Subject: Wheeled classroom robot with a tray trolley

Hello,

We sell teaching kits to schools. We want a small wheeled robot that pupils program themselves, with a little tray trolley that it pushes ahead to carry things across the room. Schools buy by the class set, and we expect to sell 3,000 a year.

It should carry 100 g on a flat area of at least 60 x 55 mm, drive at 0.15 m/s or more on the level, and turn on the spot with the full load. Our floors are smooth or slightly rough, and never quite flat. It must follow black tape 19 mm wide on a pale floor, notice a wall ahead, and show coloured light that the whole class can see. We need two hours of running, and an overnight charge from the USB-C chargers that schools already have.

It has to fit a storage slot 210 mm long, 100 mm wide and 90 mm high, and weigh no more than 300 g.

Children will handle it indoors. Expect a hand leaning on the middle of the top with 100 N, or pressing on the middle of the tray with 50 N. They pick it up by the body, and the trolley must then stay on and hang down no more than 15 mm. Teachers want to open the top without a tool to show what is inside, but nobody should get the battery out without one. Some lessons use the robot alone, so the trolley must come off with simple hand tools.

The complete set, assembled, should cost us no more than 45 euros, with tooling spread over three years. We assemble at our own benches and have printers, a laser cutter and a small mill. Our suppliers cover sheet metal, turning, wire forming, casting, plastics and rubber moulding, cable sets, circuit boards and small motors.

Please send us a proposal.

---

**What the hands and floors ask for**

Sizes are in mm. Positions run fore and aft from the middle of the body.

- Palm on top, 100 N: the drive axle is 21.2 behind the middle and the caster 32.5 ahead. The wheels take 100 × 32.5/53.7 = 60.5 N, about 30 N each. The caster takes about 40 N.
- Hand on the tray, 50 N: its middle is 73.1 ahead of the hitch and its wheels are 98 ahead. The wheels take 50 × 73.1/98 = 37 N, about 19 N each. Each hitch pin takes 6.4 N.
- Turning with 100 g aboard: the trolley wheels carry about 1.0 N together and the drive tyres about 1.4 N (estimates).

**Pushing a tray without tipping or folding**

1. *The tray has its own wheels.* A bracket on the body would be simpler. Even a 66 mm tray set against the face would have its middle 37 ahead of the caster. A 50 N press then gives 1.9 N·m, against at most 2 N × 53.7 = 0.11 N·m from the robot's weight.

2. *One free hitch.* A rigid frame would stand on three rows of supports, and an uneven floor would unload one of them. Links hinged at both ends could fold against a wall. So the links are keyed to the tray and pivot only on the base, 20° up and 5° down. The short way down also resists rearing at a wall: once the body has reared 5/(1 + 43.4/98) = 3.5°, it must lift the trolley too. Lifted, the trolley axle drops 98 × sin 5° = 8.5.

3. *The caster stands ahead of the hitch.* It is 10.3 ahead of the hitch and 3 ahead of the lid's flat top, so a central load on either cannot tip the body forward. It also lets the robot stand without its trolley. Two tilts remain: the last 8 of the flat top lie behind the axle, and its front corners lie up to 19 outside the line from caster to tyre. So the base has four feet, two behind and one at each front corner, reaching out under the links. They end 3 above the floor, just higher than the caster's cup, to clear floor joints. Pressed at the rear edge, the body stops after 8°, with the load 16 behind the axle and the feet 20. Pressed at a front corner, it stops after 5°, with the load still about 4 inside the feet.

4. *Fixed trolley wheels.* Two ball casters would follow a turn freely, but they add bought parts and bolts, and a 9.5 ball crosses floor joints worse than a 48.6 wheel. I take plain moulded wheels and accept, on smooth floors only, that their rims slide sideways. They are acetal, to slide easily.

**Turning on two motors**

5. *Two continuous-rotation micro servos.* Separate gearmotors would need a driver on the board. Each servo contains its own and needs only three wires. At 500°/s on a 49.6 tyre the speed is 500/360 × π × 49.6 = 216 mm/s.

6. *Torque is ample; grip is the limit.* At a rim friction of 0.2 the trolley resists with 0.2 N at 141.4 from the drive axle, or 28 N·mm. Each tyre, 39.7 off centre, pushes 28/(2 × 39.7) = 0.35 N, which takes 0.009 N·m. The servo gives 0.06 steady and 0.18 at stall. With the sideways force and a little drag at the caster, the tyres need a friction of about 0.55, hence silicone. At a rim friction of 0.3 they need about 0.8.

7. *The wheel overhangs on the servo's bush.* The tyre's middle is 6.3 beyond the collar. An outer bearing would add parts and width.

**A body that opens for teachers, not for pupils**

8. *Three shells stacked upward.* Left and right halves would put a seam through the light and the face, and the top could not open alone. The base carries the servos, caster and hitch, the middle shell the cell and controller, and the lid the lights.

9. *The lid snaps.* Four tabs catch by 0.6 on ramps that let go at a pull of about 30 N, an estimate.

10. *The cell loads from below.* It lies in a well behind its own cover, with the base beneath. Three screws free the base and two the cover. Two hours at about 0.8 A need 1.6 Ah, so I take a 1,800 mAh pouch cell of 35 g. Three AA cells of about 80 g would bring the set to 299 g before their holder, which leaves no margin under 300 g.

11. *Charging at 0.27 A.* 1,800/270 gives about 7 hours. Even half as long again, for the current's taper near full charge, is about 10, which suits a night.

12. *Sensors.* An ultrasonic module looks out above the tray's rim. Two infrared sensors sit 30 apart, so each is centred 5.5 outside a 19 mm tape.

**What 45 euros decides**

13. *Moulding, not printing.* Thirteen plastic mouldings a set make 39,000 a year. I estimate a moulding, tool included, at about a fifth of the cost of a print. ABS suits the shells, snaps and screw bosses.

14. *Few tools, little hardware.* One link, one drive wheel and one trolley wheel each serve both sides. Tray, sockets and hub pins are one piece.

**Making**

- Base, nose, middle shell, face plate, battery cover, lid, drive wheels, tray and links: injection moulded ABS. Shell walls are 2, most ribs 1.2, with 0.5 to 1° of draft on most drawn faces. Slides form the side openings and the tops of the front feet. The lid is unpigmented, so that the lights glow through.
- Trolley wheels: injection moulded acetal, parted in the middle plane.
- Tyres: moulded silicone.
- Main board, light board and two line boards: two-layer FR4, soldered.
- Bought: servos with horns, caster, cell, ultrasonic module, switch, connectors, foam, screws and nuts.
- Leads: seven, all ending in keyed plugs. Those from the base rise through a window in the middle shell's deck. None crosses the hitch yet.

**Assembly and service**

1. Put the nuts into the base and bolt on the caster.
2. Lower in the servos and screw them through the side openings.
3. Screw in and plug the line boards, then slide the nose down.
4. Put the cell into the middle shell from below and screw on its cover with the foam.
5. Feed the leads up, set the middle shell on the base and drive three screws from below.
6. Lower the main board, push it back so that the switch passes the wall, and screw it down.
7. Screw the ultrasonic module to the face plate and slide that in.
8. Plug in the leads, screw the light board into the lid and snap the lid on.
9. Fit the tyres and screw on the drive wheels.
10. Click the trolley wheels onto the tray, push in the links from both sides and drive two screws from below. The same two screws free the trolley.

**Check against the brief**

- Size 210 × 100 × 90: met, about 191 × 90 × 80 over wheels and hub pins.
- Mass 300 g: met by estimate, 254 g, which leaves 46 g for the swivelling wheels and tray sensor asked for below. The model does not show these changes yet: its trolley wheels are still fixed, and it has no tray sensor.
- Tray area 60 × 55: met, 70.8 × 63.3 at the recess floor.
- Payload 100 g: met for carrying. Its 1 N is a fiftieth of the 50 N press, so the hub pins see about 25/50 = 0.5 MPa.
- Speed 0.15 m/s: met, 0.22 unloaded. At 0.15 the servos' torque would still allow a push of 2 × 0.18 × (1 − 0.15/0.216)/0.0248 = 4.4 N, more than the loaded set's whole weight of 3.5 N, so only the tyres' grip limits it.
- Turning with full load: missed on slightly rough floors, and to be tested on smooth ones. On rough ones the tyres will slip, so programs should turn by sensor, not by time. The wheels have no encoders. Slightly rough floors are in the brief, so before release the trolley needs swivelling wheels, tested over floor joints too. Their offset, their room to swing within the slot's 100 of width, and mounts that bear 19 N each still have to be worked out.
- Uneven floors: to be tested. The hitch follows humps and dips, but it does not roll, so on a twisted floor one trolley wheel can lift. How much roll the hitch must allow has to be worked out along with the swivelling wheels.
- Programming by pupils: not shown. The main board has a radio module, but the software and the way a program reaches the robot must be settled before release.
- Tape following: to be tested.
- Wall ahead: missed with a tall load, and to be tested over the empty tray. A load taller than about 10 stands in front of the sensor. As the robot must notice walls when loaded too, the tray must get its own distance sensor at the front before its mould is cut, at the price of a plugged lead across the hitch. The sensor's type and seat, its socket on the main board and the lead's slack over the hitch's 25° still have to be worked out.
- Light: to be tested in a bright room.
- Two hours: to be tested; 1.8 Ah/0.8 A gives 2.25 h.
- Overnight USB-C charge: met, about 7 h, or 10 with a long taper.
- 100 N on top: to be tested, chiefly the lid's flex, the servo bushes and the front feet, each of which can take about 70 N and see about 20 MPa at its root (estimates). A press on the last 8 of the flat top, behind the axle, tips the robot back until the rear feet stop it. Without the trolley, a press near a front corner tips it too, as the caster stands alone in the middle, until a front foot stops it. A child leaning there could fall with a robot that tips further, so the feet must be tested with slanting pushes too.
- 50 N on the tray: to be tested. The lower prong of each hub pin sees about 25 MPa at its root, and the links' cored shanks need proving, as will the mounts of the swivelling wheels.
- Trolley when lifted: met, 122.3 × sin 5° = 10.7 at the front, about 12 with the play in the sockets, against 15 allowed.
- Top without a tool: release force to be tested.
- Battery only with a tool: met, five screws.
- Trolley off with simple hand tools: met, two screws, and one plug once the tray has its sensor.
- 45 euros: not costed. Moulding, shared parts and servos with built-in drivers serve it. The swivelling wheels and tray sensor add to it and must be costed too.

design.py (build123d, millimetres) builds the pieces and their assembly, and ends with product, the parts list, where each made piece names the folder of its shop programs. Its other words: bodies: what moves as one, the first standing still; joins: how the copies of a body hold; joints: a tree, each at 0 in the pose drawn; holds_by: the pair that keeps a setting, or hand, or load; lifted: off the floor for this move; stops: copies that meet at the end of a range; rolls: how it runs on the floor; cables: drawn only; order: each copy with the way it comes from, and how far; show: about six seconds of the product at work; along: threaded on before the wire is fixed; carries: the load of its use; yearly: how many are made in a year; spec: the ratings, loads, sizes and flows of such a product; drives: what moves each axis; tools: tool points with their payload. Part 1 of 2:

FILE: design.py
"""Two-wheeled classroom robot in three moulded shells, pushing a tray trolley. It faces -x; its left side is -y."""
import functools
import math

from build123d import *


SIDES = (-1, 1)  # left, right
UP = (Align.CENTER, Align.CENTER, Align.MIN)
DOWN = (Align.CENTER, Align.CENTER, Align.MAX)
FIT = 0.2  # a side, at grooves, spigots and pivots
SNUG = 0.1  # a side, at push fits
LEAD_IN = 0.4  # chamfer on pins and bores

# Mouldings
DRAFT, SLIGHT_DRAFT = 1, 0.5  # degrees; the polished shells, the ribs and the bores take the slight one
LEAN = math.tan(math.radians(SLIGHT_DRAFT))
SHUT_OFF = 3  # degrees, where one mould half shuts on the other
WALL, RIB_T, INSIDE_R = 2, 1.2, 1
GATE_ROOM = 0.5  # beside the stub of a gate

# Shells, true to size at the lower seam
BODY_L, BODY_W = 69, 70
CORNER = 5  # the upright corners are cut back so far
EDGE = 5  # chamfer round the lid's top and the base's bottom
FACET = 9.5  # height of the facet where three chamfers meet
BASE_Z = 11
BASE_H, MIDDLE_H, LID_H = 23.4, 30.6, 15
MIDDLE_Z = BASE_Z + BASE_H
TOP_Z = MIDDLE_Z + MIDDLE_H + LID_H
FLARE = MIDDLE_H * LEAN  # a side, from the lower seam to the upper
INNER_Y = BODY_W / 2 - WALL
RECESS_L, RECESS_TOP_L, RECESS_DEPTH = 31, 25, 0.8  # finger recess across each side seam
RECESS_BELOW, RECESS_ABOVE = 1.8, 6
PILLARS = [(-14, -27.5), (-14, 27.5), (29.6, 0)]  # three screws from below join the base to the middle shell
PILLAR_D, PILLAR_H, PILLAR_WEB, SPIGOT_L = 7.2, 18.5, 1.6, 1  # a boss of the middle shell enters each pillar's top
TAB_X, TAB_Y, TAB_W, TAB_T, TAB_BAR = 19.5, 31.6, 9, 1.5, 2.6  # the lid's four snap tabs, each with a bar under its window
CATCH, CATCH_W, CATCH_H, CATCH_LAND, CATCH_BELOW = 0.6, 5, 2.6, 0.5, 9  # the middle shell's catches reach so far into these windows
CATCH_SLOPE = 1 / math.tan(math.radians(55))  # their holding face is a ramp: the lid comes off at a pull of about 30 N
GUIDE_X, GUIDE_Y, GUIDE_DEPTH, GUIDE_PAST = 26.8, 23, 2.6, 2.5  # six ribs lead the lid into the middle shell
VENTS, VENT_W, VENT_PITCH = 10, 2.2, 4.2  # air comes in under the servos and leaves at the lid's rear chamfer
FLOOR_VENT_L, LID_VENT_L, LID_VENT_X = 12, 2.6, 31.3
DECK_T = 1.6  # floor of the middle shell
DECK_WINDOW_X, DECK_WINDOW = -20, (9, 38)  # way for the leads from the base

# Face plate and nose
FACE_X, FACE_W = -36.7, 47.4
FACE_T = 2.8
TONGUE_X, TONGUE_Y = -29.5, 29.9  # the bevels run on into grooves of the shells
POST_X, POST_Y = -27.4, 27.6  # inner corner of the posts that hold these grooves
CHIN_Z = 17  # the nose slopes back below this height
NOSE_FOOT_Y, NOSE_FOOT_H = 26, 4  # the nose narrows to its foot, so far above the base's underside
EYE_PITCH, EYE_Z, EYE_D, EYE_MESH_D, EYE_PROUD = 26, 49.7, 16, 13, 2

# Screws
SCREW_D, SHORT_SCREW, SERVO_SCREW = 2, 6, 8  # tapping screws for plastic
PILOT_D, CLEAR_D, HEAD_ROOM, BOSS_D = 1.6, 2.4, 4.4, 4.4
PILOT_DEPTH = 5.2
BOLT_L, NUT_AF, NUT_H = 8, 4, 1.6  # ISO 7045 M2 and ISO 4032 M2 for the caster
WHEEL_SCREW_L, WHEEL_SCREW_HEAD = 6, 4.5  # ISO 10642 M2

# Drive wheels
TYRE_D, TYRE_W, TYRE_Y = 49.6, 7, 39.7
TREADS, TREAD_GAP, TREAD_DEPTH = 40, 2.2, 0.5  # the gap in degrees
AXLE_X, AXLE_Z = 21.2, TYRE_D / 2
DISC_D, DISC_T, DISC_Y, DISC_HOLE = 41.5, 7, 43.2, 4.8
BEAD_W, BEAD_H = 4, 1.5  # the tyre's bead in the rim's groove
TYRE_STRETCH = 0.5  # the tyre's bore is so much tighter a side than the rim
DISC_WALL, DISC_RIM = 2.4, 3  # the disc is cored from its inner side
DISC_WEB = 2.2  # between the horn and the top of the screw's head

# Micro servo, 13 g, with a 21-tooth spline
SERVO_L, SERVO_W, SERVO_UP, SERVO_DOWN, SERVO_AXIS = 22.8, 12.2, 6.8, 15.9, 6.1
SERVO_EARS, SERVO_EAR_T, SERVO_HOLES = 32.3, 2.5, 27.8
COLLAR_D, COLLAR_H, GEAR_COVER_D = 11.6, 4, 5.6
SPLINE_D, SPLINE_H, SPLINE_TEETH = 4.8, 3, 21
HORN_HUB_D, HORN_WAIST, HORN_REACH, HORN_TIP_D, HORN_T = 7.2, 0.6, 16, 4, 1.5
SERVO_Y = 22.6  # underside of the ears
SERVO_MID = SERVO_AXIS - SERVO_L / 2
SERVO_LEAD = 4 - SERVO_DOWN
SPLINE_TOP = SERVO_UP + COLLAR_H + SPLINE_H
HORN_TOP = SPLINE_TOP + 1.2
SERVO_SLOT = 16  # behind each drive wheel, for the servo's collar and gear cover

# Each servo lies on two ribs of the base, between two posts that its ears are screwed to
SEAT_X = AXLE_X + SERVO_MID
CRADLE_Y = (2 * VENT_PITCH, 27)
EAR_POST_L, EAR_POST_WALL = 6.4, 1.3  # the posts are cored from below

# Ball caster, with its flange across; it stands ahead of the hitch and of the lid's top, so that a load on either cannot tip the body forward
CASTER_X, CASTER_BALL, CASTER_CUP, CASTER_HOLES, CASTER_EAR, CASTER_FLANGE = -32.5, 9.5, 11.6, 16, 4.8, 2.5
CASTER_PAD = (7.6, 24)  # under the nose
BEAM_X, BEAM_H, SPINE_H = -25.6, 10, 8  # a rib across the base and one along it carry the pad

# Feet of the base: fins that stop it when a press near the edge of the top tilts it
FOOT_T, FOOT_Z = 3, 3  # they end so far above the floor, just higher than the caster's cup
FRONT_FOOT, FRONT_FOOT_L, FRONT_FOOT_TOP = (-30.5, 32.5), 24, 17  # at 45 degrees, out under the links
REAR_FOOT, REAR_FOOT_L = (36.5, 26), 17  # up to the seam, so that they draw with the shell

# Links
HITCH_X, LINK_L, LINK_Z = -22.2, 49, 24.3
LINK_Y, LINK_T, LINK_H, LINK_END_D = 38.7, 3.4, 7.2, 10.6
KNEE_X = HITCH_X - LINK_L
HITCH_PIN_D, HITCH_PIN_L, HITCH_CORE_D = 7, 10.3, 3.2  # the pin runs in the base's side and in a cheek behind it
CHEEK_T, CHEEK_H = 2.8, 20.5
HITCH_KEY_R, HITCH_KEY_ANGLE = 5, 60  # a key above and one below each pin
HITCH_UP, HITCH_DOWN = 20, 5  # degrees; the short way down keeps the body from rearing when the tray meets a wall
SHANK_D = 7
SHANK_HOLES, SHANK_HOLE_D, SHANK_HOLE_PITCH = 3, 2.2, 3.8  # they core the shank, and the webs between them carry its twist
TENON_T, TENON_L, TENON_LEAD, TENON_PLAY = 4.2, 12, 1, 0.05  # a link's shank ends in two flats, which key it to the tray
SOCKET_Y, SOCKET_WALL = 23, 1.6  # the socket for it under the tray, with a screw from below
SOCKET_DROP = SHANK_D / 2 + SOCKET_WALL
SADDLE_H = 0.3  # ahead of the socket's mouth the tray's underside is ramped, as draft for the slide

# Tray and its wheels
TRAY_X, TRAY_Z = -95.3, 28.4
TRAY_L, TRAY_W, TRAY_H, TRAY_RIM, TRAY_DEPTH = 77, 69.5, 7.6, 3, 4.2
BAR_D, BAR_BEHIND, BAR_SUNK = 3.9, 9.2, 1.75
TROLLEY_X, TROLLEY_Y, TROLLEY_D, TROLLEY_W = -120.2, 41.3, 48.6, 4
TROLLEY_Z = TROLLEY_D / 2
RIM_T, RIM_CROWN = 1.6, 0.7
SPOKES, SPOKE_ROOT_W, SPOKE_TIP_W, SPOKE_T, HUB_D, HUB_EDGE = 6, 4.4, 5.2, 3.8, 13, 0.7
HUB_COLLAR_D = 12
CAP_D, CAP_T, CAP_LEAD, CAP_SLOT = 11, 1.5, 1, 3.2
HUB_PIN_D = 10
PRONG_ROOT_Y = 26  # the slot runs on so far under the tray, and frees the lower prong
AXLE_RIB_T, AXLE_RIB_GAP, AXLE_RIB_DROP, AXLE_RIB_Y = 2.6, 2, 5.2, (10, 22)  # two ribs carry each hub pin, and slope away between these y
END_PLAY = 0.25  # each side of a trolley wheel
CAP_Y = TROLLEY_Y + TROLLEY_W / 2 + END_PLAY + CAP_T

# Cell 103450, in a well of the middle shell that opens downward
CELL_L, CELL_W, CELL_T, CELL_R, CELL_BOARD = 52, 34, 10, 3, 4
TAPE_T, TAPE_FITTED = 2, 1.5  # soft foam on the cover presses the cell against the well's lips
POCKET_L, POCKET_W, POCKET_H, FENCE_T = CELL_L + 1, CELL_W + 1, 13.6, 1.6
POCKET_LIP, LEAD_NOTCH = 3.5, 16  # the notch passes the cell's plug
COVER_T, COVER_LAP, COVER_RIM, COVER_LUG_D = 1.6, 1.4, 1.2, 5.5
COVER_SCREWS = [(s * 20.5, s * 8) for s in SIDES]  # the cover fits either way round
CELL_Z = MIDDLE_Z + TAPE_FITTED

# Boards; a port is (pins, x, y, angle) on its board
BOARD_T, BOARD_HOLE = 1.6, 2.2
MAIN_L, MAIN_W, MAIN_R, MAIN_X, MAIN_Z = 48, 54, 3, 8, 53
MAIN_HOLES = (41, 47)
PORT_ROW = -13.5
PORTS = {"line left": (3, PORT_ROW, -20.5, -90), "servo left": (3, PORT_ROW, -10.7, -90), "sonar": (4, PORT_ROW, 0, -90), "servo right": (3, PORT_ROW, 10.7, -90),
         "line right": (3, PORT_ROW, 20.5, -90), "light": (3, -6.9, -10.6, 90)}
CELL_PORT = (5, -2.5, -20, 180)
CELL_LEAD_X = MAIN_X + CELL_PORT[1]
USB_OPENING, USB_MID = (13, 7), 1.6  # for a USB-C plug's body
LAMPS_Y, LAMP_HOLE, LAMP_MID = (-9.5, -13, -16.5), 2, 0.5  # on, plugged in and charging, behind holes in the rear wall
SWITCH_L, SWITCH_W, SWITCH_H, SWITCH_TRAVEL, SWITCH_PEGS = 8.6, 4.4, 4.5, 2, 8.2
LEVER_L, LEVER_W, LEVER_H = 4, 2, 1.5
SWITCH_AT = (MAIN_L / 2 - SWITCH_H / 2, 13.5)
LIGHT_D, LIGHT_RING, LIGHT_LEDS, LIGHT_HOLES, LIGHT_POST = 48, 19, 12, 20, 4.4  # a ring of LEDs and one in the middle
LIGHT_PORT = (3, 8.5, 0, 90)
LIGHT_Z = TOP_Z - WALL - LIGHT_POST - BOARD_T
LINE_L, LINE_W, LINE_X, LINE_Y, LINE_Z = 22, 14, -13.3, 15, 17.4
LINE_SENSOR_X, LINE_HOLE_X, LINE_PORT = -7, 0.5, (3, 8.3, 0, -90)
LINE_RIB_X, LINE_RAIL_L = 4.8, 7
LINE_WINDOW = (6.8, 11.2)  # for a TCRT5000
SONAR_L, SONAR_W, SONAR_HOLES, SONAR_CAN_H = 45, 20, (41, 16.5), 12
SONAR_X = FACE_X - EYE_PROUD + SONAR_CAN_H
SONAR_SCREWS = [(s * SONAR_HOLES[0] / 2, s * SONAR_HOLES[1] / 2) for s in SIDES]
SONAR_PORT = (4, 0, 3.75, 180)

# JST PH sockets and plugs
PH_PITCH, PH_PIN, PH_HOLE, PH_TAIL = 2, 0.6, 0.75, 3.4
PH_W, PH_H, PH_OFFSET, PH_WALL, PH_FLOOR, PH_MATED = 4.5, 6, 0.55, 0.5, 1.5, 8
XH_PITCH, XH_HOLE, XH_W, XH_H, XH_MATED = 2.5, 1, 5.7, 7, 9.8  # the larger JST XH pairs of the cell and of the light's lead
ZH_PITCH, ZH_HOLE, ZH_W, ZH_H, ZH_MATED = 1.5, 0.73, 3.5, 4.5, 5.6  # the line boards' smaller JST ZH pairs
PH_SIDE_ENTRY = Location((0, -0.25, PH_W / 2 + PH_OFFSET), (90, 0, 0))
WIRE_D, LINE_WIRE_D, CELL_WIRE_D = 1.1, 1, 1.4


# ---------------------------------------------------------------- shared shapes

def both_sides(half):
    """A closed outline from its points at +y."""
    return [*half, *[(x, -y) for x, y in reversed(half)]]


def polygon(points):
    with BuildSketch() as shape:
        Polygon(*points, align=None)
    return shape.sketch


def drafted(outline, low, high, true_at, angle=SLIGHT_DRAFT):
    """A sketch drawn up from low to high, true to size at the height true_at. It narrows as it rises; at a negative angle it widens."""
    with BuildPart() as prism:
        extrude(Pos(0, 0, low) * outline, amount=high - low, dir=(0, 0, 1))
        draft([face for face in prism.faces() if abs(face.normal_at().Z) < 0.5], Plane.XY.offset(true_at), angle)
    return prism.part


def stud(d, height, angle=DRAFT):
    """A round boss or core pin on z = 0, with draft, d across at its top."""
    with BuildPart() as boss:
        Cone(d / 2 + height * math.tan(math.radians(angle)), d / 2, height, align=UP)
    return boss.part


def rib(length, width, height, angle=SLIGHT_DRAFT):
    """A rib, post or core on z = 0, with draft, true to size at its top."""
    with BuildSketch() as top:
        Rectangle(length, width)
    return drafted(top.sketch, 0, height, height, angle)


def pilot(depth):
    """The drafted hole for a tapping screw; its mouth lies on z = 0, with the hole below."""
    with BuildPart() as hole:
        Cone(PILOT_D / 2 - depth * LEAN, PILOT_D / 2, depth, align=DOWN)
    return hole.part


def bore_mouth(d):
    """The lead-in of a bore whose mouth lies on z = 0, with the bore below."""
    with BuildPart() as mouth:
        Cone(d / 2, d / 2 + LEAD_IN, LEAD_IN, align=DOWN)
    return mouth.part


def outward(side, x, y, z):
    """On the left or right side, with its z pointing away from the robot."""
    return Plane(origin=(x, side * y, z), x_dir=(1, 0, 0), z_dir=(0, side, 0)).location


def inward(side, x, y, z):
    return outward(side, x, y, z) * Rot(180, 0, 0)


def plan(inset):
    """The shells' eight-sided outline, moved in by inset."""
    x, y, cut = BODY_L / 2 - inset, BODY_W / 2 - inset, CORNER - inset * (2 - math.sqrt(2))
    return polygon(both_sides([(x, y - cut), (x - cut, y), (cut - x, y), (-x, y - cut)]))


def facet(sx, sy):
    """The plane of a corner facet of base or lid, facing inward."""
    return Plane(origin=(sx * (BODY_L / 2 - EDGE - CORNER), sy * (BODY_W / 2 - EDGE), 0), z_dir=(-sx, -sy, 2 * EDGE / FACET))


@functools.cache
def cup(height, inset, flare=0):
    """The chamfered form of base and lid, closed toward z = 0."""
    with BuildPart() as form:
        add(drafted(plan(inset - flare), inset, height, height, -SLIGHT_DRAFT))
        for s in SIDES:
            split(bisect_by=Plane(origin=(s * (BODY_L / 2 - EDGE), 0, 0), z_dir=(-s, 0, 1)).offset(inset))
            split(bisect_by=Plane(origin=(0, s * (BODY_W / 2 - EDGE), 0), z_dir=(0, -s, 1)).offset(inset))
            for sy in SIDES:
                split(bisect_by=facet(s, sy).offset(inset))
    return form.part


@functools.cache
def hollow(height, flare=0):
    """The room inside base or lid, with round corners"""
    with BuildPart() as room:
        add(cup(height, WALL, flare))
        fillet(room.edges().filter_by_position(Axis.Z, 0, height - SNUG), INSIDE_R)
    return room.part


def recess_outline(way):
    """A finger recess across a seam on y = 0; way is -1 in a shell that lies upside down."""
    half = [(RECESS_L / 2, -RECESS_BELOW), (RECESS_L / 2, 1), (RECESS_TOP_L / 2, RECESS_ABOVE)]
    return polygon([(way * x, way * z) for x, z in half + [(-x, z) for x, z in reversed(half)]])


def finger_recesses(seam, flare=0, way=1):
    """The shallow recess across a seam, on both sides."""
    with BuildPart() as recesses:
        with Locations(Location((0, -BODY_W / 2 - flare, seam), (90 + SLIGHT_DRAFT, 0, 0))):
            add(drafted(recess_outline(way), -RECESS_DEPTH, SNUG, 0, -40))
        mirror(about=Plane.XZ)
    return recesses.part


def front_plate(low, high, seam):
    """Face plate and nose lean with the shells; their bevels at 45 degrees end in tongues."""
    outer = [(FACE_X, FACE_W / 2), (FACE_X + TONGUE_Y - FACE_W / 2, TONGUE_Y), (TONGUE_X, TONGUE_Y)]
    inner = [(TONGUE_X, TONGUE_Y - FACE_T), (FACE_X + FACE_T, TONGUE_Y - TONGUE_X + FACE_X)]
    return drafted(polygon(both_sides(outer + inner)[::-1]), low, high, seam, -SLIGHT_DRAFT)


def front_opening(low, high, seam):
    """The opening between the front posts, with the V-shaped seams and the grooves."""
    groove, end = FACE_W / 2 - FACE_X + FIT, TONGUE_Y + GATE_ROOM  # y - x along the groove's front, and y at its end
    post = BODY_W / 2 - CORNER - BODY_L / 2  # y + x along the post's inner bevel
    half = [(FACE_X, post - FACE_X), ((post - groove) / 2, (post + groove) / 2), (end - groove, end),
            (TONGUE_X + FIT, end), (TONGUE_X + FIT, POST_Y), (POST_X + LEAD_IN, POST_Y)]
    return drafted(polygon(both_sides(half)[::-1]), low, high, seam, -SLIGHT_DRAFT)


def front_posts(height, seam):
    with BuildSketch() as posts:
        with Locations(*[(POST_X - 5, s * (POST_Y + 4)) for s in SIDES]):
            Rectangle(10, 10)
    with BuildPart() as pair:
        add([drafted(post, 0, height, seam) for post in posts.faces()])
    return pair.part


def nose_outline(play):
    """Seen from the front, with z upward: the nose narrows toward the base's floor."""
    foot, rise = NOSE_FOOT_Y + play, BASE_H - NOSE_FOOT_H
    return polygon([(-foot, NOSE_FOOT_H), (foot, NOSE_FOOT_H), (foot + rise, BASE_H), (-foot - rise, BASE_H)])


def nose_opening():
    with BuildPart() as opening:
        extrude(Plane.YZ * nose_outline(1.5 * FIT), amount=BODY_L, dir=(-1, 0, 0))
        add(front_opening(0, BASE_H, BASE_H), mode=Mode.INTERSECT)
    return opening.part


def hitch_pin(low, high, play=0, up=0, down=0):
    """A hitch pin with its two keys, from its root on z = 0; with play and swing, the bearing whose windows end the links' range."""
    with BuildSketch() as outline:
        Circle(HITCH_PIN_D / 2 + play)
        for middle in (90, 270):
            with BuildLine():
                arc = CenterArc((0, 0), HITCH_KEY_R + play, middle - HITCH_KEY_ANGLE / 2 - up, HITCH_KEY_ANGLE + up + down)
                Polyline(arc @ 1, (0, 0), arc @ 0)
            make_face()
    return drafted(outline.sketch, low, high, 0)


def tenon_outline(play=0):
    """The flatted end of a link's shank, at its shoulder; with play, the socket's bore."""
    with BuildSketch() as outline:
        Circle(SHANK_D / 2 - (LINK_Y - LINK_T - SOCKET_Y) * LEAN + play)
        Rectangle(TENON_T + 2 * play, 2 * SHANK_D, mode=Mode.INTERSECT)
    return outline.sketch


def horn_outline():
    with BuildSketch() as outline:
        root, tip, reach = HORN_HUB_D / 2 - HORN_WAIST, HORN_TIP_D / 2, HORN_REACH - HORN_TIP_D / 2
        Polygon((root, 0), (tip, reach), (-tip, reach), (-root, 0), (-tip, -reach), (tip, -reach), align=None)
        with Locations((0, reach), (0, -reach)):
            Circle(tip)
        Circle(HORN_HUB_D / 2)
    return outline.sketch


def spline_outline():
    step = 180 / SPLINE_TEETH
    return [Vector(SPLINE_D / 2 - 0.25 * (k % 2), 0).rotate(Axis.Z, k * step) for k in range(2 * SPLINE_TEETH)]


def port_place(port, z=BOARD_T):
    _, x, y, angle = port
    return Location((x, y, z), (0, 0, angle))


def port_below(port, z=0):
    """A socket on a board's underside."""
    return port_place(port, z) * Rot(0, 180, 0)


def port_family(name):
    """Pitch, hole and mated height at a port of the main board: a plug fits only the sockets of its own kind of lead."""
    return {"line": (ZH_PITCH, ZH_HOLE, ZH_MATED), "light": (XH_PITCH, XH_HOLE, XH_MATED)}.get(name.split()[0], (PH_PITCH, PH_HOLE, PH_MATED))


def pin_row(pins, pitch=PH_PITCH):
    return [Location(((k - (pins - 1) / 2) * pitch, 0, 0)) for k in range(pins)]


def pin_holes(port, pitch=PH_PITCH):
    return [port_place(port, 0) * pin for pin in pin_row(port[0], pitch)]


# ---------------------------------------------------------------- hollows that the moulds' slides and blades form

def base_side_cores(reach):
    """Hitch bearing, servo slot, and the ways and pilots of the servo's screws, on the right side and out to y = reach"""
    root, axle, wall = LINK_Y - LINK_T, AXLE_Z - BASE_Z, INNER_Y - 2 * FIT
    with BuildSketch() as slot:
        with Locations(((COLLAR_D - SERVO_SLOT) / 2 + 2 * FIT, BASE_H - axle)):
            RectangleRounded(SERVO_SLOT, 2 * (BASE_H - axle + 2 * FIT) + COLLAR_D, 3)
    with BuildSketch() as ways:  # the rear way opens into the slot
        with Locations((SERVO_MID - SERVO_HOLES / 2, 0)):
            Circle(HEAD_ROOM / 2)
        with Locations((SERVO_MID + SERVO_HOLES / 2 - HEAD_ROOM / 2, 0)):
            SlotCenterToCenter(HEAD_ROOM, HEAD_ROOM)
    with BuildPart() as cores:
        with Locations(inward(1, HITCH_X, root, LINK_Z - BASE_Z)):
            add(hitch_pin(root - reach, HITCH_PIN_L + 1, FIT, HITCH_UP, HITCH_DOWN))
        with Locations(outward(1, HITCH_X, BODY_W / 2, LINK_Z - BASE_Z)):
            add(bore_mouth(HITCH_PIN_D + 2 * FIT))
        with Locations(inward(1, AXLE_X, wall, axle)):
            add(drafted(slot.sketch, wall - reach, 0, 0))
        with Locations(inward(1, AXLE_X, POST_Y, axle)):
            add([drafted(way, POST_Y - reach, 0, 0) for way in ways.faces()])
        with Locations(*[outward(1, SEAT_X + s * SERVO_HOLES / 2, SERVO_Y, axle) for s in SIDES]):
            Cylinder(PILOT_D / 2, POST_Y - SERVO_Y, align=UP)
            add(pilot(EAR_POST_L + FIT))
    return cores.part


def cell_well():
    """Its lips bear on the cell's round edges, and leave its face free to swell"""
    lip = TAPE_FITTED + CELL_T - CELL_R * (2 - math.sqrt(2)) - (POCKET_W - CELL_W) / 2
    half = [(POCKET_W / 2 + lip, 0), (POCKET_W / 2 - POCKET_LIP, lip + POCKET_LIP), (POCKET_W / 2 - POCKET_LIP, POCKET_H)]
    with BuildSketch() as mouth:
        with Locations((MAIN_X, 0)):
            RectangleRounded(POCKET_W, POCKET_L, 1.2)
    with BuildPart() as well:
        with BuildSketch(Plane.XZ):
            Polygon(*[(MAIN_X + x, z) for x, z in half + [(-x, z) for x, z in reversed(half)]], align=None)
        extrude(amount=POCKET_L, both=True)
        add(drafted(mouth.sketch, 0, POCKET_H, 0), mode=Mode.INTERSECT)
        fillet(well.edges().filter_by(Axis.Y).group_by(Axis.Z)[1], INSIDE_R)
    return well.part


def lead_notch():
    """In the fence round the cell, for its lead and plug"""
    with BuildPart() as notch:
        with Locations(Location((CELL_LEAD_X, -(POCKET_L + FENCE_T) / 2, POCKET_H), (180, 0, 0))):
            add(rib(LEAD_NOTCH, 3 * FENCE_T, POCKET_H - DECK_T, SHUT_OFF))
    return notch.part


def catch_underside():
    """The plane of a catch's holding face on the right side, facing up."""
    return Plane(origin=(0, TAB_Y, MIDDLE_H - CATCH_BELOW), z_dir=(0, CATCH_SLOPE, 1))


def catch_ways():
    """Under each catch, the way of the mould's blade through the deck and up the wall"""
    tip, top = TAB_Y - CATCH, MIDDLE_H - CATCH_BELOW + CATCH * CATCH_SLOPE
    with BuildPart() as way:
        with Locations((0, tip + WALL, 0)):
            add(rib(CATCH_W, 2 * WALL, top, SHUT_OFF))
        split(bisect_by=Plane(origin=(0, INNER_Y + top * LEAN, top), z_dir=(0, -1, -LEAN)))
        split(bisect_by=catch_underside(), keep=Keep.BOTTOM)
    with BuildPart() as ways:
        with GridLocations(2 * TAB_X, 0, 2, 1):
            add(way.part)
        mirror(about=Plane.XZ)
    return ways.part


def rear_ports(reach):
    """For lamps, USB-C and power switch, in the middle shell's rear wall and out to x = reach"""
    board, start = MAIN_Z + BOARD_T - MIDDLE_Z, BODY_L / 2 - WALL
    with BuildPart() as ports:
        with BuildSketch(Plane.YZ.offset(start)):
            with Locations(*[(y, board + LAMP_MID) for y in LAMPS_Y]):
                Circle(LAMP_HOLE / 2)
            with Locations((0, board + USB_MID)):
                RectangleRounded(*USB_OPENING, 2)
            with Locations((SWITCH_AT[1], board + SWITCH_W / 2)):
                RectangleRounded(LEVER_W + SWITCH_TRAVEL + 1, LEVER_H + 1, 0.5)
        extrude(amount=reach - start)
    return ports.part


def tab_windows(reach):
    """In the lid's two tabs at +y and out to y = reach; a window's ramp lies under its catch"""
    back, ramp = TAB_Y - TAB_T - FIT, LID_H + CATCH_BELOW + FIT
    with BuildPart() as windows:
        with BuildSketch(*[Plane.YZ.offset(s * TAB_X) for s in SIDES]):
            knee, top, foot = TAB_Y - CATCH - FIT, ramp - CATCH_H - 2 * FIT, ramp + FIT * CATCH_SLOPE
            Polygon((back, top), (reach, top), (reach, foot), (TAB_Y + FIT, foot), (knee, ramp - (CATCH + FIT) * CATCH_SLOPE), (back, ramp - (CATCH + FIT) * CATCH_SLOPE), align=None)
        extrude(amount=CATCH_W / 2 + 2 * FIT, both=True)
    return windows.part


def tray_side_cores(reach):
    """The hub pin's slot and the socket's bore, on the right side and out to y = reach."""
    half = CAP_SLOT / 2 - (CAP_Y - PRONG_ROOT_Y) * LEAN
    mouth = half + (reach - PRONG_ROOT_Y) * LEAN
    with BuildPart() as cores:
        with BuildSketch(Plane(origin=(TROLLEY_X - TRAY_X, 0, TROLLEY_Z - TRAY_Z), x_dir=(0, 1, 0), z_dir=(1, 0, 0))) as slot:
            Polygon((PRONG_ROOT_Y, -half), (reach, -mouth), (reach, mouth), (PRONG_ROOT_Y, half), align=None)
            fillet(slot.vertices().group_by(Axis.X)[0], 1)
        extrude(amount=HUB_COLLAR_D / 2 + 2, both=True)
        with Locations(inward(1, KNEE_X - TRAY_X, SOCKET_Y, LINK_Z - TRAY_Z)):
            add(drafted(tenon_outline(TENON_PLAY), -FIT, TENON_L + 1, 0))
    return cores.part


def shank_cores(reach):
    """The holes that core a link's shank, and the pilot in its tenon, out to y = reach"""
    first = LINK_T + LEAD_IN + SHANK_HOLE_D / 2
    with BuildPart() as cores:
        with Locations(*[Location((-LINK_L, reach, first + k * SHANK_HOLE_PITCH), (90, 0, 0)) for k in range(SHANK_HOLES)]):
            add(stud(SHANK_HOLE_D, reach + SHANK_D / 2 + FIT, SLIGHT_DRAFT))
        with Locations(Location((-LINK_L, reach, LINK_Y - SOCKET_Y + TENON_L / 2), (90, 0, 0))):
            Cylinder(PILOT_D / 2, reach + SHANK_D / 2 + FIT, align=UP)
    return cores.part


# ---------------------------------------------------------------- mouldings of the robot

def tilt_foot(x, y, length, turn, top):
    """A fin of the base, from its foot up to the height top; it widens as it rises."""
    with BuildSketch() as outline:
        with Locations((x, y)):
            SlotOverall(length, FOOT_T, rotation=turn)
    return drafted(outline.sketch, FOOT_Z - BASE_Z, top, top, -SLIGHT_DRAFT)


def make_base():
    axle, shelf, cradle = AXLE_Z - BASE_Z, LINE_Z - BASE_Z, AXLE_Z - SERVO_W / 2 - BASE_Z
    caster_holes = [(CASTER_X, s * CASTER_HOLES / 2) for s in SIDES]
    front_ear, rear_ear, ear_y = SEAT_X - SERVO_HOLES / 2, SEAT_X + SERVO_HOLES / 2, SERVO_Y - EAR_POST_L / 2
    ear_posts = [(front_ear - BOSS_D / 2, BOSS_D), (rear_ear - BOSS_D / 2, BODY_L / 2 - WALL / 2 - rear_ear + BOSS_D / 2)]  # start and length; the rear one joins the wall
    pillar_x, pillar_y = PILLARS[1]
    cheek_from, cheek_to, spine_from = TONGUE_X + 3 * FIT, pillar_x - PILLAR_D / 2 + 3 * FIT, FACE_X + FACE_T + 3 * FIT
    with BuildPart() as room:
        add(hollow(BASE_H))
        add(front_posts(BASE_H, BASE_H), mode=Mode.SUBTRACT)
    with BuildPart() as fittings:
        with Locations(*PILLARS):
            add(stud(PILLAR_D, PILLAR_H))
        with Locations((BEAM_X, 0)):
            add(rib(RIB_T, 2 * (POST_Y - 1), BEAM_H))
        for s in SIDES:
            with Locations(((cheek_from + cheek_to) / 2, s * (LINK_Y - LINK_T - HITCH_PIN_L + CHEEK_T / 2))):
                add(rib(cheek_to - cheek_from, CHEEK_T, CHEEK_H))
            with Locations((pillar_x, s * (pillar_y + PILLAR_D / 2 + 1))):  # ties the pillar to the wall
                add(rib(RIB_T, 4, PILLAR_H - 2))
            with Locations(*[((front_ear + BODY_L / 2) / 2, s * y) for y in CRADLE_Y]):
                add(rib(BODY_L / 2 - front_ear, RIB_T, cradle))
            for start, length in ear_posts:
                with Locations((start + length / 2, s * (ear_y - SERVO_W / 2 * LEAN))):
                    add(rib(length, EAR_POST_L, axle + BOSS_D / 2))
            with Locations((LINE_X, s * LINE_Y)):  # a boss, a rib and two rails carry and square each line board
                with Locations((LINE_HOLE_X, 0)):
                    add(stud(BOSS_D, shelf))
                with Locations((LINE_RIB_X, 0)):
                    add(rib(RIB_T, LINE_W, shelf))
            for edge in SIDES:
                with Locations((BEAM_X + LINE_RAIL_L / 2, s * LINE_Y + edge * (LINE_W / 2 + FIT))):
                    add(rib(LINE_RAIL_L, 2 * RIB_T, shelf))
                    with Locations((0, edge * (RIB_T / 2 - BOARD_T * LEAN), shelf)):
                        add(rib(LINE_RAIL_L - 2 * BOARD_T * LEAN, RIB_T, BOARD_T))
        add(cup(BASE_H, WALL / 2), mode=Mode.INTERSECT)
    with BuildSketch() as pad:
        with Locations((CASTER_X, 0)):
            RectangleRounded(*CASTER_PAD, 2)
    with BuildSketch() as nut_pocket:
        RegularPolygon((NUT_AF + FIT) / 2, 6, major_radius=False, rotation=30)
    with BuildPart() as base:
        add(cup(BASE_H, 0))
        for s in SIDES:  # the room is cut after them, and stays clear
            add(tilt_foot(FRONT_FOOT[0], s * FRONT_FOOT[1], FRONT_FOOT_L, -45 * s, FRONT_FOOT_TOP - BASE_Z))
            add(tilt_foot(REAR_FOOT[0], s * REAR_FOOT[1], REAR_FOOT_L, 0, BASE_H))
        add([room.part, nose_opening(), finger_recesses(BASE_H)], mode=Mode.SUBTRACT)
        add(drafted(pad.sketch, 0, NOSE_FOOT_H, NOSE_FOOT_H, -DRAFT))
        with Locations(*[(x, y, WALL) for x, y in caster_holes]):  # pockets that keep the caster's nuts from turning
            add(drafted(nut_pocket.sketch, 0, NOSE_FOOT_H, 0, -DRAFT), mode=Mode.SUBTRACT)
        with Locations(Location((CASTER_X, 0, NOSE_FOOT_H), (180, 0, 0))):  # cores the pad between them
            add(rib(NUT_AF, CASTER_HOLES / 2, NOSE_FOOT_H - WALL, DRAFT), mode=Mode.SUBTRACT)
        add(fittings.part)
        with Locations(((spine_from + PILLARS[2][0]) / 2, 0)):
            add(rib(PILLARS[2][0] - spine_from, RIB_T, SPINE_H))
        with Locations(*PILLARS):
            add(stud(HEAD_ROOM, PILLAR_H - SPIGOT_L - PILLAR_WEB), mode=Mode.SUBTRACT)
            with Locations((0, 0, PILLAR_H)):
                Cylinder(CLEAR_D / 2, SPIGOT_L + PILLAR_WEB, align=DOWN, mode=Mode.SUBTRACT)
                Cylinder(BOSS_D / 2 + FIT, SPIGOT_L, align=DOWN, mode=Mode.SUBTRACT)
                add(bore_mouth(BOSS_D + 2 * FIT), mode=Mode.SUBTRACT)
        for start, length in ear_posts:
            with Locations(*[(start + length / 2, s * ear_y) for s in SIDES]):
                add(rib(length - 2 * EAR_POST_WALL, EAR_POST_L - 2 * EAR_POST_WALL, axle - BOSS_D / 2), mode=Mode.SUBTRACT)
        with BuildSketch():
            with Locations(*caster_holes):
                Circle(CLEAR_D / 2)
            with Locations(*[(LINE_X + LINE_SENSOR_X, s * LINE_Y) for s in SIDES]):  # the line sensors look down through these windows
                RectangleRounded(*LINE_WINDOW, 0.5)
            with Locations((SEAT_X, 0)):
                with GridLocations(0, VENT_PITCH, 1, VENTS):
                    SlotOverall(FLOOR_VENT_L, VENT_W)
        extrude(amount=WALL, mode=Mode.SUBTRACT)
        with Locations(*[(LINE_X + LINE_HOLE_X, s * LINE_Y, shelf) for s in SIDES]):
            add(pilot(PILOT_DEPTH), mode=Mode.SUBTRACT)
        cores = base_side_cores(LINK_Y)
        add([cores, cores.mirror(Plane.XZ)], mode=Mode.SUBTRACT)
    return base.part


def make_nose():
    """Closes the base's front, and stands on the caster's pad."""
    with BuildPart() as nose:
        with Locations(Plane.YZ.location):
            add(drafted(nose_outline(0), FACE_X - 1, TONGUE_X + 1, FACE_X + FACE_T, -SLIGHT_DRAFT))
        add(front_plate(0, BASE_H, BASE_H), mode=Mode.INTERSECT)
        split(bisect_by=Plane(origin=(FACE_X, 0, CHIN_Z - BASE_Z), z_dir=(1, 0, 1)))
        for s in SIDES:
            split(bisect_by=facet(-1, s))
    return nose.part


def make_middle_shell():
    post_top, spigot = MAIN_Z - MIDDLE_Z, BASE_H - PILLAR_H + SPIGOT_L
    with BuildSketch() as fence:
        with Locations((MAIN_X, 0)):
            RectangleRounded(POCKET_W + 2 * FENCE_T, POCKET_L + 2 * FENCE_T, 2)
    with BuildPart() as room:
        add(drafted(plan(WALL), DECK_T, MIDDLE_H, 0, -SLIGHT_DRAFT))
        fillet(room.edges().filter_by_position(Axis.Z, 0, MIDDLE_H - SNUG), INSIDE_R)
        add(drafted(fence.sketch, 0, POCKET_H, 0), mode=Mode.SUBTRACT)
        fillet(room.faces().sort_by(Axis.Z)[0].inner_wires()[0].edges(), INSIDE_R)
        add(front_posts(MIDDLE_H, 0), mode=Mode.SUBTRACT)
    with BuildPart() as catch:  # ramped above and below
        with BuildSketch(Plane.YZ):
            tip, wall, z = TAB_Y - CATCH, INNER_Y + WALL / 2, MIDDLE_H - CATCH_BELOW
            Polygon((wall, z - (wall - TAB_Y) * CATCH_SLOPE), (wall, z + CATCH_H), (tip + 1, z + CATCH_H), (tip, z + CATCH * CATCH_SLOPE + CATCH_LAND), (tip, z + CATCH * CATCH_SLOPE), align=None)
        extrude(amount=CATCH_W / 2, both=True)
    with BuildPart() as middle:
        add(drafted(plan(0), 0, MIDDLE_H, 0, -SLIGHT_DRAFT))
        add([room.part, front_opening(0, MIDDLE_H, 0), finger_recesses(0), finger_recesses(MIDDLE_H, FLARE)], mode=Mode.SUBTRACT)
        with BuildSketch():
            with Locations((DECK_WINDOW_X, 0)):
                RectangleRounded(*DECK_WINDOW, 2)
        extrude(amount=DECK_T, mode=Mode.SUBTRACT)
        with GridLocations(2 * TAB_X, 0, 2, 1):
            add([catch.part, catch.part.mirror(Plane.XZ)])
        add(catch_ways(), mode=Mode.SUBTRACT)
        with Locations((MAIN_X, 0)):
            with GridLocations(*MAIN_HOLES, 2, 2):  # posts of the main board, cored from below
                add(stud(BOSS_D, post_top))
                add(stud(WALL, post_top - PILOT_DEPTH - WALL), mode=Mode.SUBTRACT)
                with Locations((0, 0, post_top)):
                    add(pilot(PILOT_DEPTH), mode=Mode.SUBTRACT)
            with Locations(*COVER_SCREWS):
                add(stud(BOSS_D, PILOT_DEPTH + RIB_T))
                add(pilot(PILOT_DEPTH), rotation=(180, 0, 0), mode=Mode.SUBTRACT)
        add(cell_well(), mode=Mode.SUBTRACT)
        add(lead_notch(), mode=Mode.SUBTRACT)
        with Locations(*[Location((x, y, 0), (180, 0, 0)) for x, y in PILLARS]):
            add(stud(BOSS_D, spigot))
            with Locations((0, 0, spigot)):
                add(pilot(spigot), mode=Mode.SUBTRACT)
        add(rear_ports(BODY_L / 2 + 1), mode=Mode.SUBTRACT)
    return middle.part


def make_face_plate():
    seat, post = Plane(origin=(SONAR_X, 0, EYE_Z - MIDDLE_Z), x_dir=(0, -1, 0), z_dir=(-1, 0, 0)), SONAR_X - FACE_X - FACE_T / 2
    back = SONAR_X - FACE_X - FACE_T - (EYE_Z - MIDDLE_Z) * LEAN
    with BuildSketch() as front:
        Rectangle(BODY_W, MIDDLE_H - FIT, align=(Align.CENTER, Align.MIN))
    with BuildPart() as face:
        with Locations(Plane.YZ.location):
            add(drafted(front.sketch, FACE_X - 1, TONGUE_X + 1, FACE_X + FACE_T, -SLIGHT_DRAFT))
        add(front_plate(0, MIDDLE_H, 0), mode=Mode.INTERSECT)
        with Locations(seat):
            with GridLocations(*SONAR_HOLES, 2, 2):  # posts under the corners of the ultrasonic board
                with Locations(Location((0, 0, post), (180, 0, 0))):
                    add(stud(BOSS_D, post))
                add(pilot(back), rotation=(180, 0, 0), mode=Mode.SUBTRACT)
            with GridLocations(EYE_PITCH, 0, 2, 1):
                Cone(EYE_D / 2 + SNUG, EYE_D / 2 + SNUG + SONAR_CAN_H * LEAN, SONAR_CAN_H, align=UP, mode=Mode.SUBTRACT)
                with Locations(Location((0, 0, back - SNUG), (180, 0, 0))):
                    add(bore_mouth(EYE_D + 2 * SNUG), mode=Mode.SUBTRACT)
    return face.part


def make_battery_cover():
    """Closes the cell's well from below; with its two screws out, the cell drops into the hand."""
    with BuildSketch() as plate:
        RectangleRounded(POCKET_W + 2 * COVER_LAP, POCKET_L + 2 * COVER_LAP, 2)
        with Locations(*[(x - math.copysign(1, x), y) for x, y in COVER_SCREWS]):
            SlotCenterToCenter(2, COVER_LUG_D)
    with BuildPart() as cover:
        add(drafted(plate.sketch, -COVER_T, 0, 0, -DRAFT))
        with Locations(*COVER_SCREWS):
            Cylinder(CLEAR_D / 2, COVER_T, align=DOWN, mode=Mode.SUBTRACT)
        with BuildSketch():  # a rim that locates it in the well
            RectangleRounded(POCKET_W - 2 * FIT, POCKET_L - 2 * FIT, 2)
            RectangleRounded(POCKET_W - 2 * (FIT + RIB_T), POCKET_L - 2 * (FIT + RIB_T), 2 - RIB_T, mode=Mode.SUBTRACT)
        extrude(amount=COVER_RIM)
        chamfer(cover.faces().sort_by(Axis.Z)[-1].outer_wire().edges(), LEAD_IN)
    return cover.part


def make_lid():
    """Lies on its top."""
    tip, guide = LID_H + CATCH_BELOW + TAB_BAR, LID_H + GUIDE_PAST
    side, rear = INNER_Y + FLARE, BODY_L / 2 - WALL + FLARE
    with BuildPart() as tab:
        with Locations((0, TAB_Y - TAB_T / 2 - TAB_BAR * LEAN)):
            add(rib(TAB_W, TAB_T, tip))
        split(bisect_by=Plane(origin=(0, TAB_Y - CATCH - SNUG, tip), z_dir=(0, 1, 0.6)), keep=Keep.BOTTOM)  # leads it over the catch
    with BuildPart() as bounds:  # the room inside the lid's skin, and the mouth of the middle shell
        add(cup(LID_H, WALL / 2, FLARE))
        add(drafted(plan(WALL + FIT - FLARE), LID_H, guide, LID_H, 12))
    with BuildPart() as guides:
        with GridLocations(2 * GUIDE_X, 2 * side, 2, 2):
            add(rib(RIB_T, 2 * GUIDE_DEPTH, guide))
        with Locations(*[(rear, s * GUIDE_Y) for s in SIDES]):
            add(rib(2 * GUIDE_DEPTH, RIB_T, guide))
        add(bounds.part, mode=Mode.INTERSECT)
    with BuildPart() as tabs:
        with GridLocations(2 * TAB_X, 0, 2, 1):
            add(tab.part)
        split(bisect_by=Plane(origin=(0, BODY_W / 2 - EDGE, 0), z_dir=(0, -1, 1)).offset(WALL / 2))
        add(tab_windows(INNER_Y), mode=Mode.SUBTRACT)
        mirror(about=Plane.XZ)
    with BuildPart() as lid:
        add(cup(LID_H, 0, FLARE))
        add([hollow(LID_H, FLARE), finger_recesses(LID_H, FLARE, -1)], mode=Mode.SUBTRACT)
        with BuildSketch():
            with Locations((LID_VENT_X, 0)):
                with GridLocations(0, VENT_PITCH, 1, VENTS):
                    RectangleRounded(LID_VENT_L, VENT_W, 0.5)
        extrude(amount=EDGE + WALL, mode=Mode.SUBTRACT)
        add([guides.part, tabs.part])
        with Locations((0, 0, WALL)):
            with GridLocations(0, LIGHT_HOLES, 1, 2):
                add(stud(BOSS_D, LIGHT_POST))
                with Locations((0, 0, LIGHT_POST)):
                    add(pilot(PILOT_DEPTH), mode=Mode.SUBTRACT)
            with PolarLocations(LIGHT_D / 2 + FIT + GUIDE_DEPTH / 2, 4, start_angle=45):  # they centre the light board
                add(rib(GUIDE_DEPTH, RIB_T, LIGHT_POST + BOARD_T))
    return lid.part


def make_drive_wheel():
    """Its outer face lies on z = 0."""
    radius, groove, horn = DISC_D / 2, DISC_Y - TYRE_Y, DISC_Y - SERVO_Y - HORN_TOP
    seat, bore = horn - DISC_WEB, radius - DISC_RIM
    root, reach = HORN_HUB_D / 2 - HORN_WAIST, HORN_REACH - HORN_TIP_D / 2
    tip = root - (root - HORN_TIP_D / 2) * (bore + 1) / reach

    def channel(play):
        """Round the horn's hub and along its arms, from rim to rim."""
        with BuildSketch() as outline:
            Polygon((root + play, 0), (tip + play, bore + 1), (-tip - play, bore + 1), (-root - play, 0), (-tip - play, -bore - 1), (tip + play, -bore - 1), align=None)
            Circle(HORN_HUB_D / 2 + play)
        return outline.sketch

    with BuildPart() as ribs:  # the horn drives the wheel through the channel between two ribs
        add(drafted(channel(SNUG + RIB_T), DISC_WALL, DISC_T, DISC_T))
        with Locations((0, 0, DISC_WALL)):
            add(rib(2 * bore + 2, RIB_T, horn - DISC_WALL))
        add(drafted(channel(SNUG), DISC_WALL, DISC_T, horn, -SLIGHT_DRAFT), mode=Mode.SUBTRACT)
        with Locations((0, 0, DISC_WALL)):
            add(stud(HORN_HUB_D + RIB_T, horn - DISC_WALL))
        with Locations((0, 0, DISC_T)):
            add(bore_mouth(HORN_HUB_D + 2 * SNUG), mode=Mode.SUBTRACT)
    with BuildPart() as wheel:
        with BuildSketch(Plane.XZ) as section:
            Polygon((0, 0), (radius, 0), (radius, groove - BEAD_W / 2), (radius - BEAD_H, groove), (radius, groove + BEAD_W / 2), (radius, DISC_T - 1), (radius - 1, DISC_T),
                    (bore, DISC_T), (bore - (DISC_T - DISC_WALL) * math.tan(math.radians(DRAFT)), DISC_WALL), (0, DISC_WALL), align=None)
            fillet(section.vertices().filter_by_position(Axis.Y, DISC_WALL - SNUG, DISC_WALL + SNUG).sort_by(Axis.X)[-1], WALL / 2)
        revolve(axis=Axis.Z)
        add(ribs.part)
        with BuildSketch(Plane.XZ):
            Polygon((0, 0), (DISC_HOLE / 2 + LEAD_IN, 0), (DISC_HOLE / 2, LEAD_IN), (DISC_HOLE / 2, seat - (DISC_HOLE - WHEEL_SCREW_HEAD) / 2),
                    (CLEAR_D / 2, seat + (WHEEL_SCREW_HEAD - CLEAR_D) / 2), (CLEAR_D / 2, horn), (0, horn), align=None)
        revolve(axis=Axis.Z, mode=Mode.SUBTRACT)
    return wheel.part


def make_tyre():
    bore, crown = DISC_D / 2 - TYRE_STRETCH, TYRE_D / 2 - TYRE_W / 2

    def section(inner, half, bead):
        with BuildSketch() as shape:
            with BuildLine():
                ThreePointArc((crown, -half), (crown + half, 0), (crown, half))
                ridge = [(inner, BEAD_W / 2), (inner - BEAD_H, 0), (inner, -BEAD_W / 2)] if bead else []
                Polyline((crown, half), (inner, half), *ridge, (inner, -half), (crown, -half))
            make_face()
        return shape.sketch

    span = 360 / TREADS - TREAD_GAP
    with BuildPart() as block:
        with BuildSketch(Plane.XZ.rotated((0, 0, -span / 2))):
            add(section(bore, TYRE_W / 2, False))
        revolve(axis=Axis.Z, revolution_arc=span)
    with BuildPart() as tyre:
        with BuildSketch(Plane.XZ):
            add(section(bore, TYRE_W / 2 - TREAD_DEPTH, True))
        revolve(axis=Axis.Z)
        with PolarLocations(0, TREADS):
            add(block.part)
    return tyre.part


# ---------------------------------------------------------------- mouldings of the trolley

def hub_pin():
    """Along z from the tray's side, before it is slotted. The wheel runs between its collar and its head; each half of the head is a segment that just passes the wheel's bore."""
    side, radius = TRAY_W / 2 - SNUG, HUB_PIN_D / 2
    with BuildPart() as pin:
        Cylinder(HUB_COLLAR_D / 2, TROLLEY_Y - TROLLEY_W / 2 - END_PLAY - side, align=UP)
        chamfer(pin.edges().group_by(Axis.Z)[-1], 0.3)
        Cylinder(radius, CAP_Y - CAP_T - side, align=UP)
        with Locations(*[(0, s * (CAP_D / 2 - radius), CAP_Y - CAP_LEAD - side) for s in SIDES]):
            Cylinder(radius, CAP_T - CAP_LEAD, align=DOWN)
            Cone(radius, radius - CAP_LEAD, CAP_LEAD, align=UP)
    return pin.part

def make_tray():
    """One moulding with its bar, its two hub pins and the sockets of the links. Its underside lies on z = 0."""
    bar, slope = (TRAY_L / 2 + BAR_BEHIND, TRAY_H - BAR_SUNK), math.tan(math.radians(DRAFT))
    axle, knee = (TROLLEY_X - TRAY_X, TROLLEY_Z - TRAY_Z), (KNEE_X - TRAY_X, LINK_Z - TRAY_Z)
    rib_h, socket_h, socket_w = AXLE_RIB_DROP - axle[1], SOCKET_DROP - knee[1], TENON_T + 2 * SOCKET_WALL
    with BuildSketch() as outline:  # the rim runs on into the arms of the bar
        with Locations((BAR_BEHIND, 0)):
            Rectangle(TRAY_L + 2 * BAR_BEHIND, TRAY_W)
    with BuildSketch() as recess:
        RectangleRounded(TRAY_L - 2 * TRAY_RIM, TRAY_W - 2 * TRAY_RIM, 0.5)
    with BuildPart() as axle_ribs:
        with Locations(Location((axle[0], (AXLE_RIB_Y[0] + TRAY_W / 2) / 2 - SNUG, 0), (180, 0, 0))):
            with GridLocations(AXLE_RIB_GAP + AXLE_RIB_T, 0, 2, 1):
                add(rib(AXLE_RIB_T - SNUG, TRAY_W / 2 - AXLE_RIB_Y[0], rib_h))
        split(bisect_by=Plane(origin=(0, AXLE_RIB_Y[0], 0), z_dir=(0, rib_h, AXLE_RIB_Y[1] - AXLE_RIB_Y[0])))
    with BuildPart() as socket:
        with Locations(Location((knee[0], SOCKET_Y - TENON_L / 2 - socket_h * LEAN, 0), (180, 0, 0))):
            add(rib(socket_w, TENON_L, socket_h))
        fillet(socket.edges().filter_by(Axis.Y).group_by(Axis.Z)[0], 1.5)
        with Locations((knee[0], SOCKET_Y - TENON_L / 2, -socket_h)):
            Cylinder(CLEAR_D / 2, SOCKET_DROP, align=UP, mode=Mode.SUBTRACT)
        with BuildSketch(Plane.YZ.offset(knee[0])):
            Polygon((SOCKET_Y - 1, 0), (SOCKET_Y - 1, -SADDLE_H), (SOCKET_Y, -SADDLE_H), (TRAY_W / 2, 0), align=None)
        extrude(amount=socket_w / 2, both=True)
    with BuildPart() as tray:
        with BuildSketch(Plane.XZ):
            Polygon((-TRAY_L / 2 - 1, 0), (TRAY_L / 2 - TRAY_H * slope, 0), (TRAY_L / 2, TRAY_H), (-TRAY_L / 2 - 1, TRAY_H), align=None)
        extrude(amount=TRAY_W / 2 + 1, both=True)
        with BuildSketch(Plane.XZ.offset(TRAY_W / 2 - TRAY_RIM), Plane.XZ.offset(-TRAY_W / 2 - 1)):  # arms for the bar
            with Locations((bar[0] - BAR_BEHIND, bar[1])):
                SlotCenterToCenter(2 * BAR_BEHIND, BAR_D)
        extrude(amount=TRAY_RIM + 1)
        with BuildSketch(Plane.XZ):
            with Locations(bar):
                Circle(BAR_D / 2)
        extrude(amount=TRAY_W / 2 - TRAY_RIM, both=True)
        add(drafted(outline.sketch, 0, TRAY_H, 0), mode=Mode.INTERSECT)
        add(drafted(recess.sketch, TRAY_H - TRAY_DEPTH, TRAY_H, TRAY_H, -DRAFT), mode=Mode.SUBTRACT)
        with Locations(*[outward(s, axle[0], TRAY_W / 2 - SNUG, axle[1]) for s in SIDES]):
            add(hub_pin())
        add([axle_ribs.part, axle_ribs.part.mirror(Plane.XZ), socket.part, socket.part.mirror(Plane.XZ)])
        cores = tray_side_cores(CAP_Y + 1)
        add([cores, cores.mirror(Plane.XZ)], mode=Mode.SUBTRACT)
    return tray.part


def make_link():
    """Its outer face lies on z = 0, with the hitch pin at the origin. Left and right are alike."""
    shank = LINK_Y - LINK_T - SOCKET_Y
    with BuildSketch() as outline:
        Rectangle(LINK_L, LINK_H, align=(Align.MAX, Align.CENTER))
        with Locations((0, 0), (-LINK_L, 0)):
            Circle(LINK_END_D / 2)
        fillet(outline.vertices().filter_by(lambda v: abs(abs(v.Y) - LINK_H / 2) < 0.01), 1.5)
    with BuildPart() as pin:  # hollow, with a lead-in
        add(hitch_pin(0, HITCH_PIN_L))
        with BuildSketch(Plane.XZ):
            core, end = HITCH_CORE_D / 2, HITCH_PIN_D / 2 - 2 * LEAD_IN
            Polygon((core, 0), (end + HITCH_PIN_L, 0), (end, HITCH_PIN_L), (core + HITCH_PIN_L * LEAN, HITCH_PIN_L), align=None)
        revolve(axis=Axis.Z, mode=Mode.INTERSECT)
    with BuildPart() as link:
        add(drafted(outline.sketch, 0, LINK_T, LINK_T, -DRAFT))
        chamfer(link.edges().group_by(Axis.Z)[0], 0.3)
        with Locations((0, 0, LINK_T)):
            add(pin.part)
        with Locations((-LINK_L, 0, LINK_T)):
            add(stud(SHANK_D - 2 * shank * LEAN, shank, SLIGHT_DRAFT))
            with Locations((0, 0, shank)):
                add(drafted(tenon_outline(), 0, TENON_L - TENON_LEAD, 0))
                add(drafted(tenon_outline((TENON_LEAD - TENON_L) * LEAN), TENON_L - TENON_LEAD, TENON_L, TENON_L - TENON_LEAD, 30))
        add(shank_cores(SHANK_D), mode=Mode.SUBTRACT)
    return link.part


def make_trolley_wheel():
    """Alike from both sides."""
    radius, half, bore = TROLLEY_D / 2, TROLLEY_W / 2, HUB_PIN_D / 2 + FIT
    with BuildPart() as spoke:
        for x, width in ((bore - 1, SPOKE_ROOT_W), (radius, SPOKE_TIP_W)):
            with BuildSketch(Plane.YZ.offset(x)):
                Ellipse(width / 2, SPOKE_T / 2)
        loft(ruled=True)
    with BuildPart() as hub:
        Cylinder(HUB_D / 2, TROLLEY_W)
        chamfer(hub.edges().filter_by(GeomType.CIRCLE), HUB_EDGE)
    with BuildPart() as wheel:
        with PolarLocations(0, SPOKES, start_angle=90):
            add(spoke.part)
        Cylinder(radius - RIM_T, TROLLEY_W, mode=Mode.INTERSECT)
        with BuildSketch(Plane.XZ):
            with BuildLine():
                crown = ThreePointArc((radius - RIM_CROWN, -half), (radius, 0), (radius - RIM_CROWN, half))
                Polyline(crown @ 1, (radius - RIM_T, half), (radius - RIM_T, -half), crown @ 0)
            make_face()
        revolve(axis=Axis.Z)
        add(hub.part)
        Cylinder(bore, TROLLEY_W, mode=Mode.SUBTRACT)
    return wheel.part


# ---------------------------------------------------------------- circuit boards

def make_main_board():
    with BuildPart() as board:
        with BuildSketch():
            RectangleRounded(MAIN_L, MAIN_W, MAIN_R)
            with GridLocations(*MAIN_HOLES, 2, 2):
                Circle(BOARD_HOLE / 2, mode=Mode.SUBTRACT)
            for name, port in PORTS.items():
                pitch, hole, _ = port_family(name)
                with Locations(*pin_holes(port, pitch)):
                    Circle(hole / 2, mode=Mode.SUBTRACT)
            with Locations(*pin_holes(CELL_PORT, XH_PITCH)):
                Circle(XH_HOLE / 2, mode=Mode.SUBTRACT)
            with Locations(SWITCH_AT):
                with GridLocations(0, SWITCH_TRAVEL, 1, 3):
                    Circle(0.45, mode=Mode.SUBTRACT)
                with GridLocations(0, SWITCH_PEGS, 1, 2):
                    Circle(0.75, mode=Mode.SUBTRACT)
        extrude(amount=BOARD_T)
    return board.part


def make_light_board():
    with BuildPart() as board:
        with BuildSketch():
            Circle(LIGHT_D / 2)
            with GridLocations(0, LIGHT_HOLES, 1, 2):
                Circle(BOARD_HOLE / 2, mode=Mode.SUBTRACT)
            with Locations(*pin_holes(LIGHT_PORT)):
                Circle(PH_HOLE / 2, mode=Mode.SUBTRACT)
        extrude(amount=BOARD_T)
    return board.part


def make_line_board():
    with BuildPart() as board:
        with BuildSketch():
            RectangleRounded(LINE_L, LINE_W, 1)
            with Locations((LINE_HOLE_X, 0)):
                Circle(BOARD_HOLE / 2, mode=Mode.SUBTRACT)
            with Locations((LINE_SENSOR_X, 0)):  # for the sensor's two clips
                with GridLocations(3.8, 0, 2, 1):
                    Circle(1.25, mode=Mode.SUBTRACT)
            with Locations(*pin_holes(LINE_PORT, ZH_PITCH)):
                Circle(ZH_HOLE / 2, mode=Mode.SUBTRACT)
        extrude(amount=BOARD_T)
    return board.part


# ---------------------------------------------------------------- bought parts

def make_servo_case():
    with BuildPart() as case:
        with Locations((SERVO_MID, 0, SERVO_UP)):
            Box(SERVO_L, SERVO_W, SERVO_UP + SERVO_DOWN, align=DOWN)
        fillet(case.edges().filter_by(Axis.Z), 0.6)
        with BuildSketch(Plane.XY.offset(3.6), Plane.XY.offset(-10.2)):  # seams between the case's three sections
            with Locations((SERVO_MID, 0)):
                Rectangle(SERVO_L + 1, SERVO_W + 1)
                Rectangle(SERVO_L - 0.5, SERVO_W - 0.5, mode=Mode.SUBTRACT)
        extrude(amount=0.25, mode=Mode.SUBTRACT)
        with BuildSketch():
            with Locations((SERVO_MID, 0)):
                RectangleRounded(SERVO_EARS, SERVO_W, 1)
                with GridLocations(SERVO_HOLES, 0, 2, 1):
                    Circle(SCREW_D / 2 + 0.05, mode=Mode.SUBTRACT)
        extrude(amount=SERVO_EAR_T)
        with BuildSketch(Plane.XY.offset(SERVO_UP)):
            Circle(COLLAR_D / 2)
            with Locations((-COLLAR_D / 2 - 0.8, 0)):
                Circle(GEAR_COVER_D / 2)
        extrude(amount=COLLAR_H)
        with Locations((0, 0, SERVO_UP + COLLAR_H)):  # the output's bush
            Cylinder(SPLINE_D / 2 + 0.04, COLLAR_H, align=DOWN, mode=Mode.SUBTRACT)
        with Locations((SERVO_AXIS, 0, SERVO_LEAD)):
            Box(3, 3 * WIRE_D + 0.6, WIRE_D + 0.6, mode=Mode.SUBTRACT)
    return case.part


def make_servo_output():
    with BuildPart() as output:
        with Locations((0, 0, SPLINE_TOP - SPLINE_H)):
            Cylinder(SPLINE_D / 2, COLLAR_H - 0.1, align=DOWN)
        with BuildSketch(Plane.XY.offset(SPLINE_TOP - SPLINE_H)):
            Polygon(*spline_outline(), align=None)
        extrude(amount=SPLINE_H)
        with Locations((0, 0, SPLINE_TOP)):
            Cylinder(SCREW_D / 2, SPLINE_H + 1, align=DOWN, mode=Mode.SUBTRACT)
    return output.part
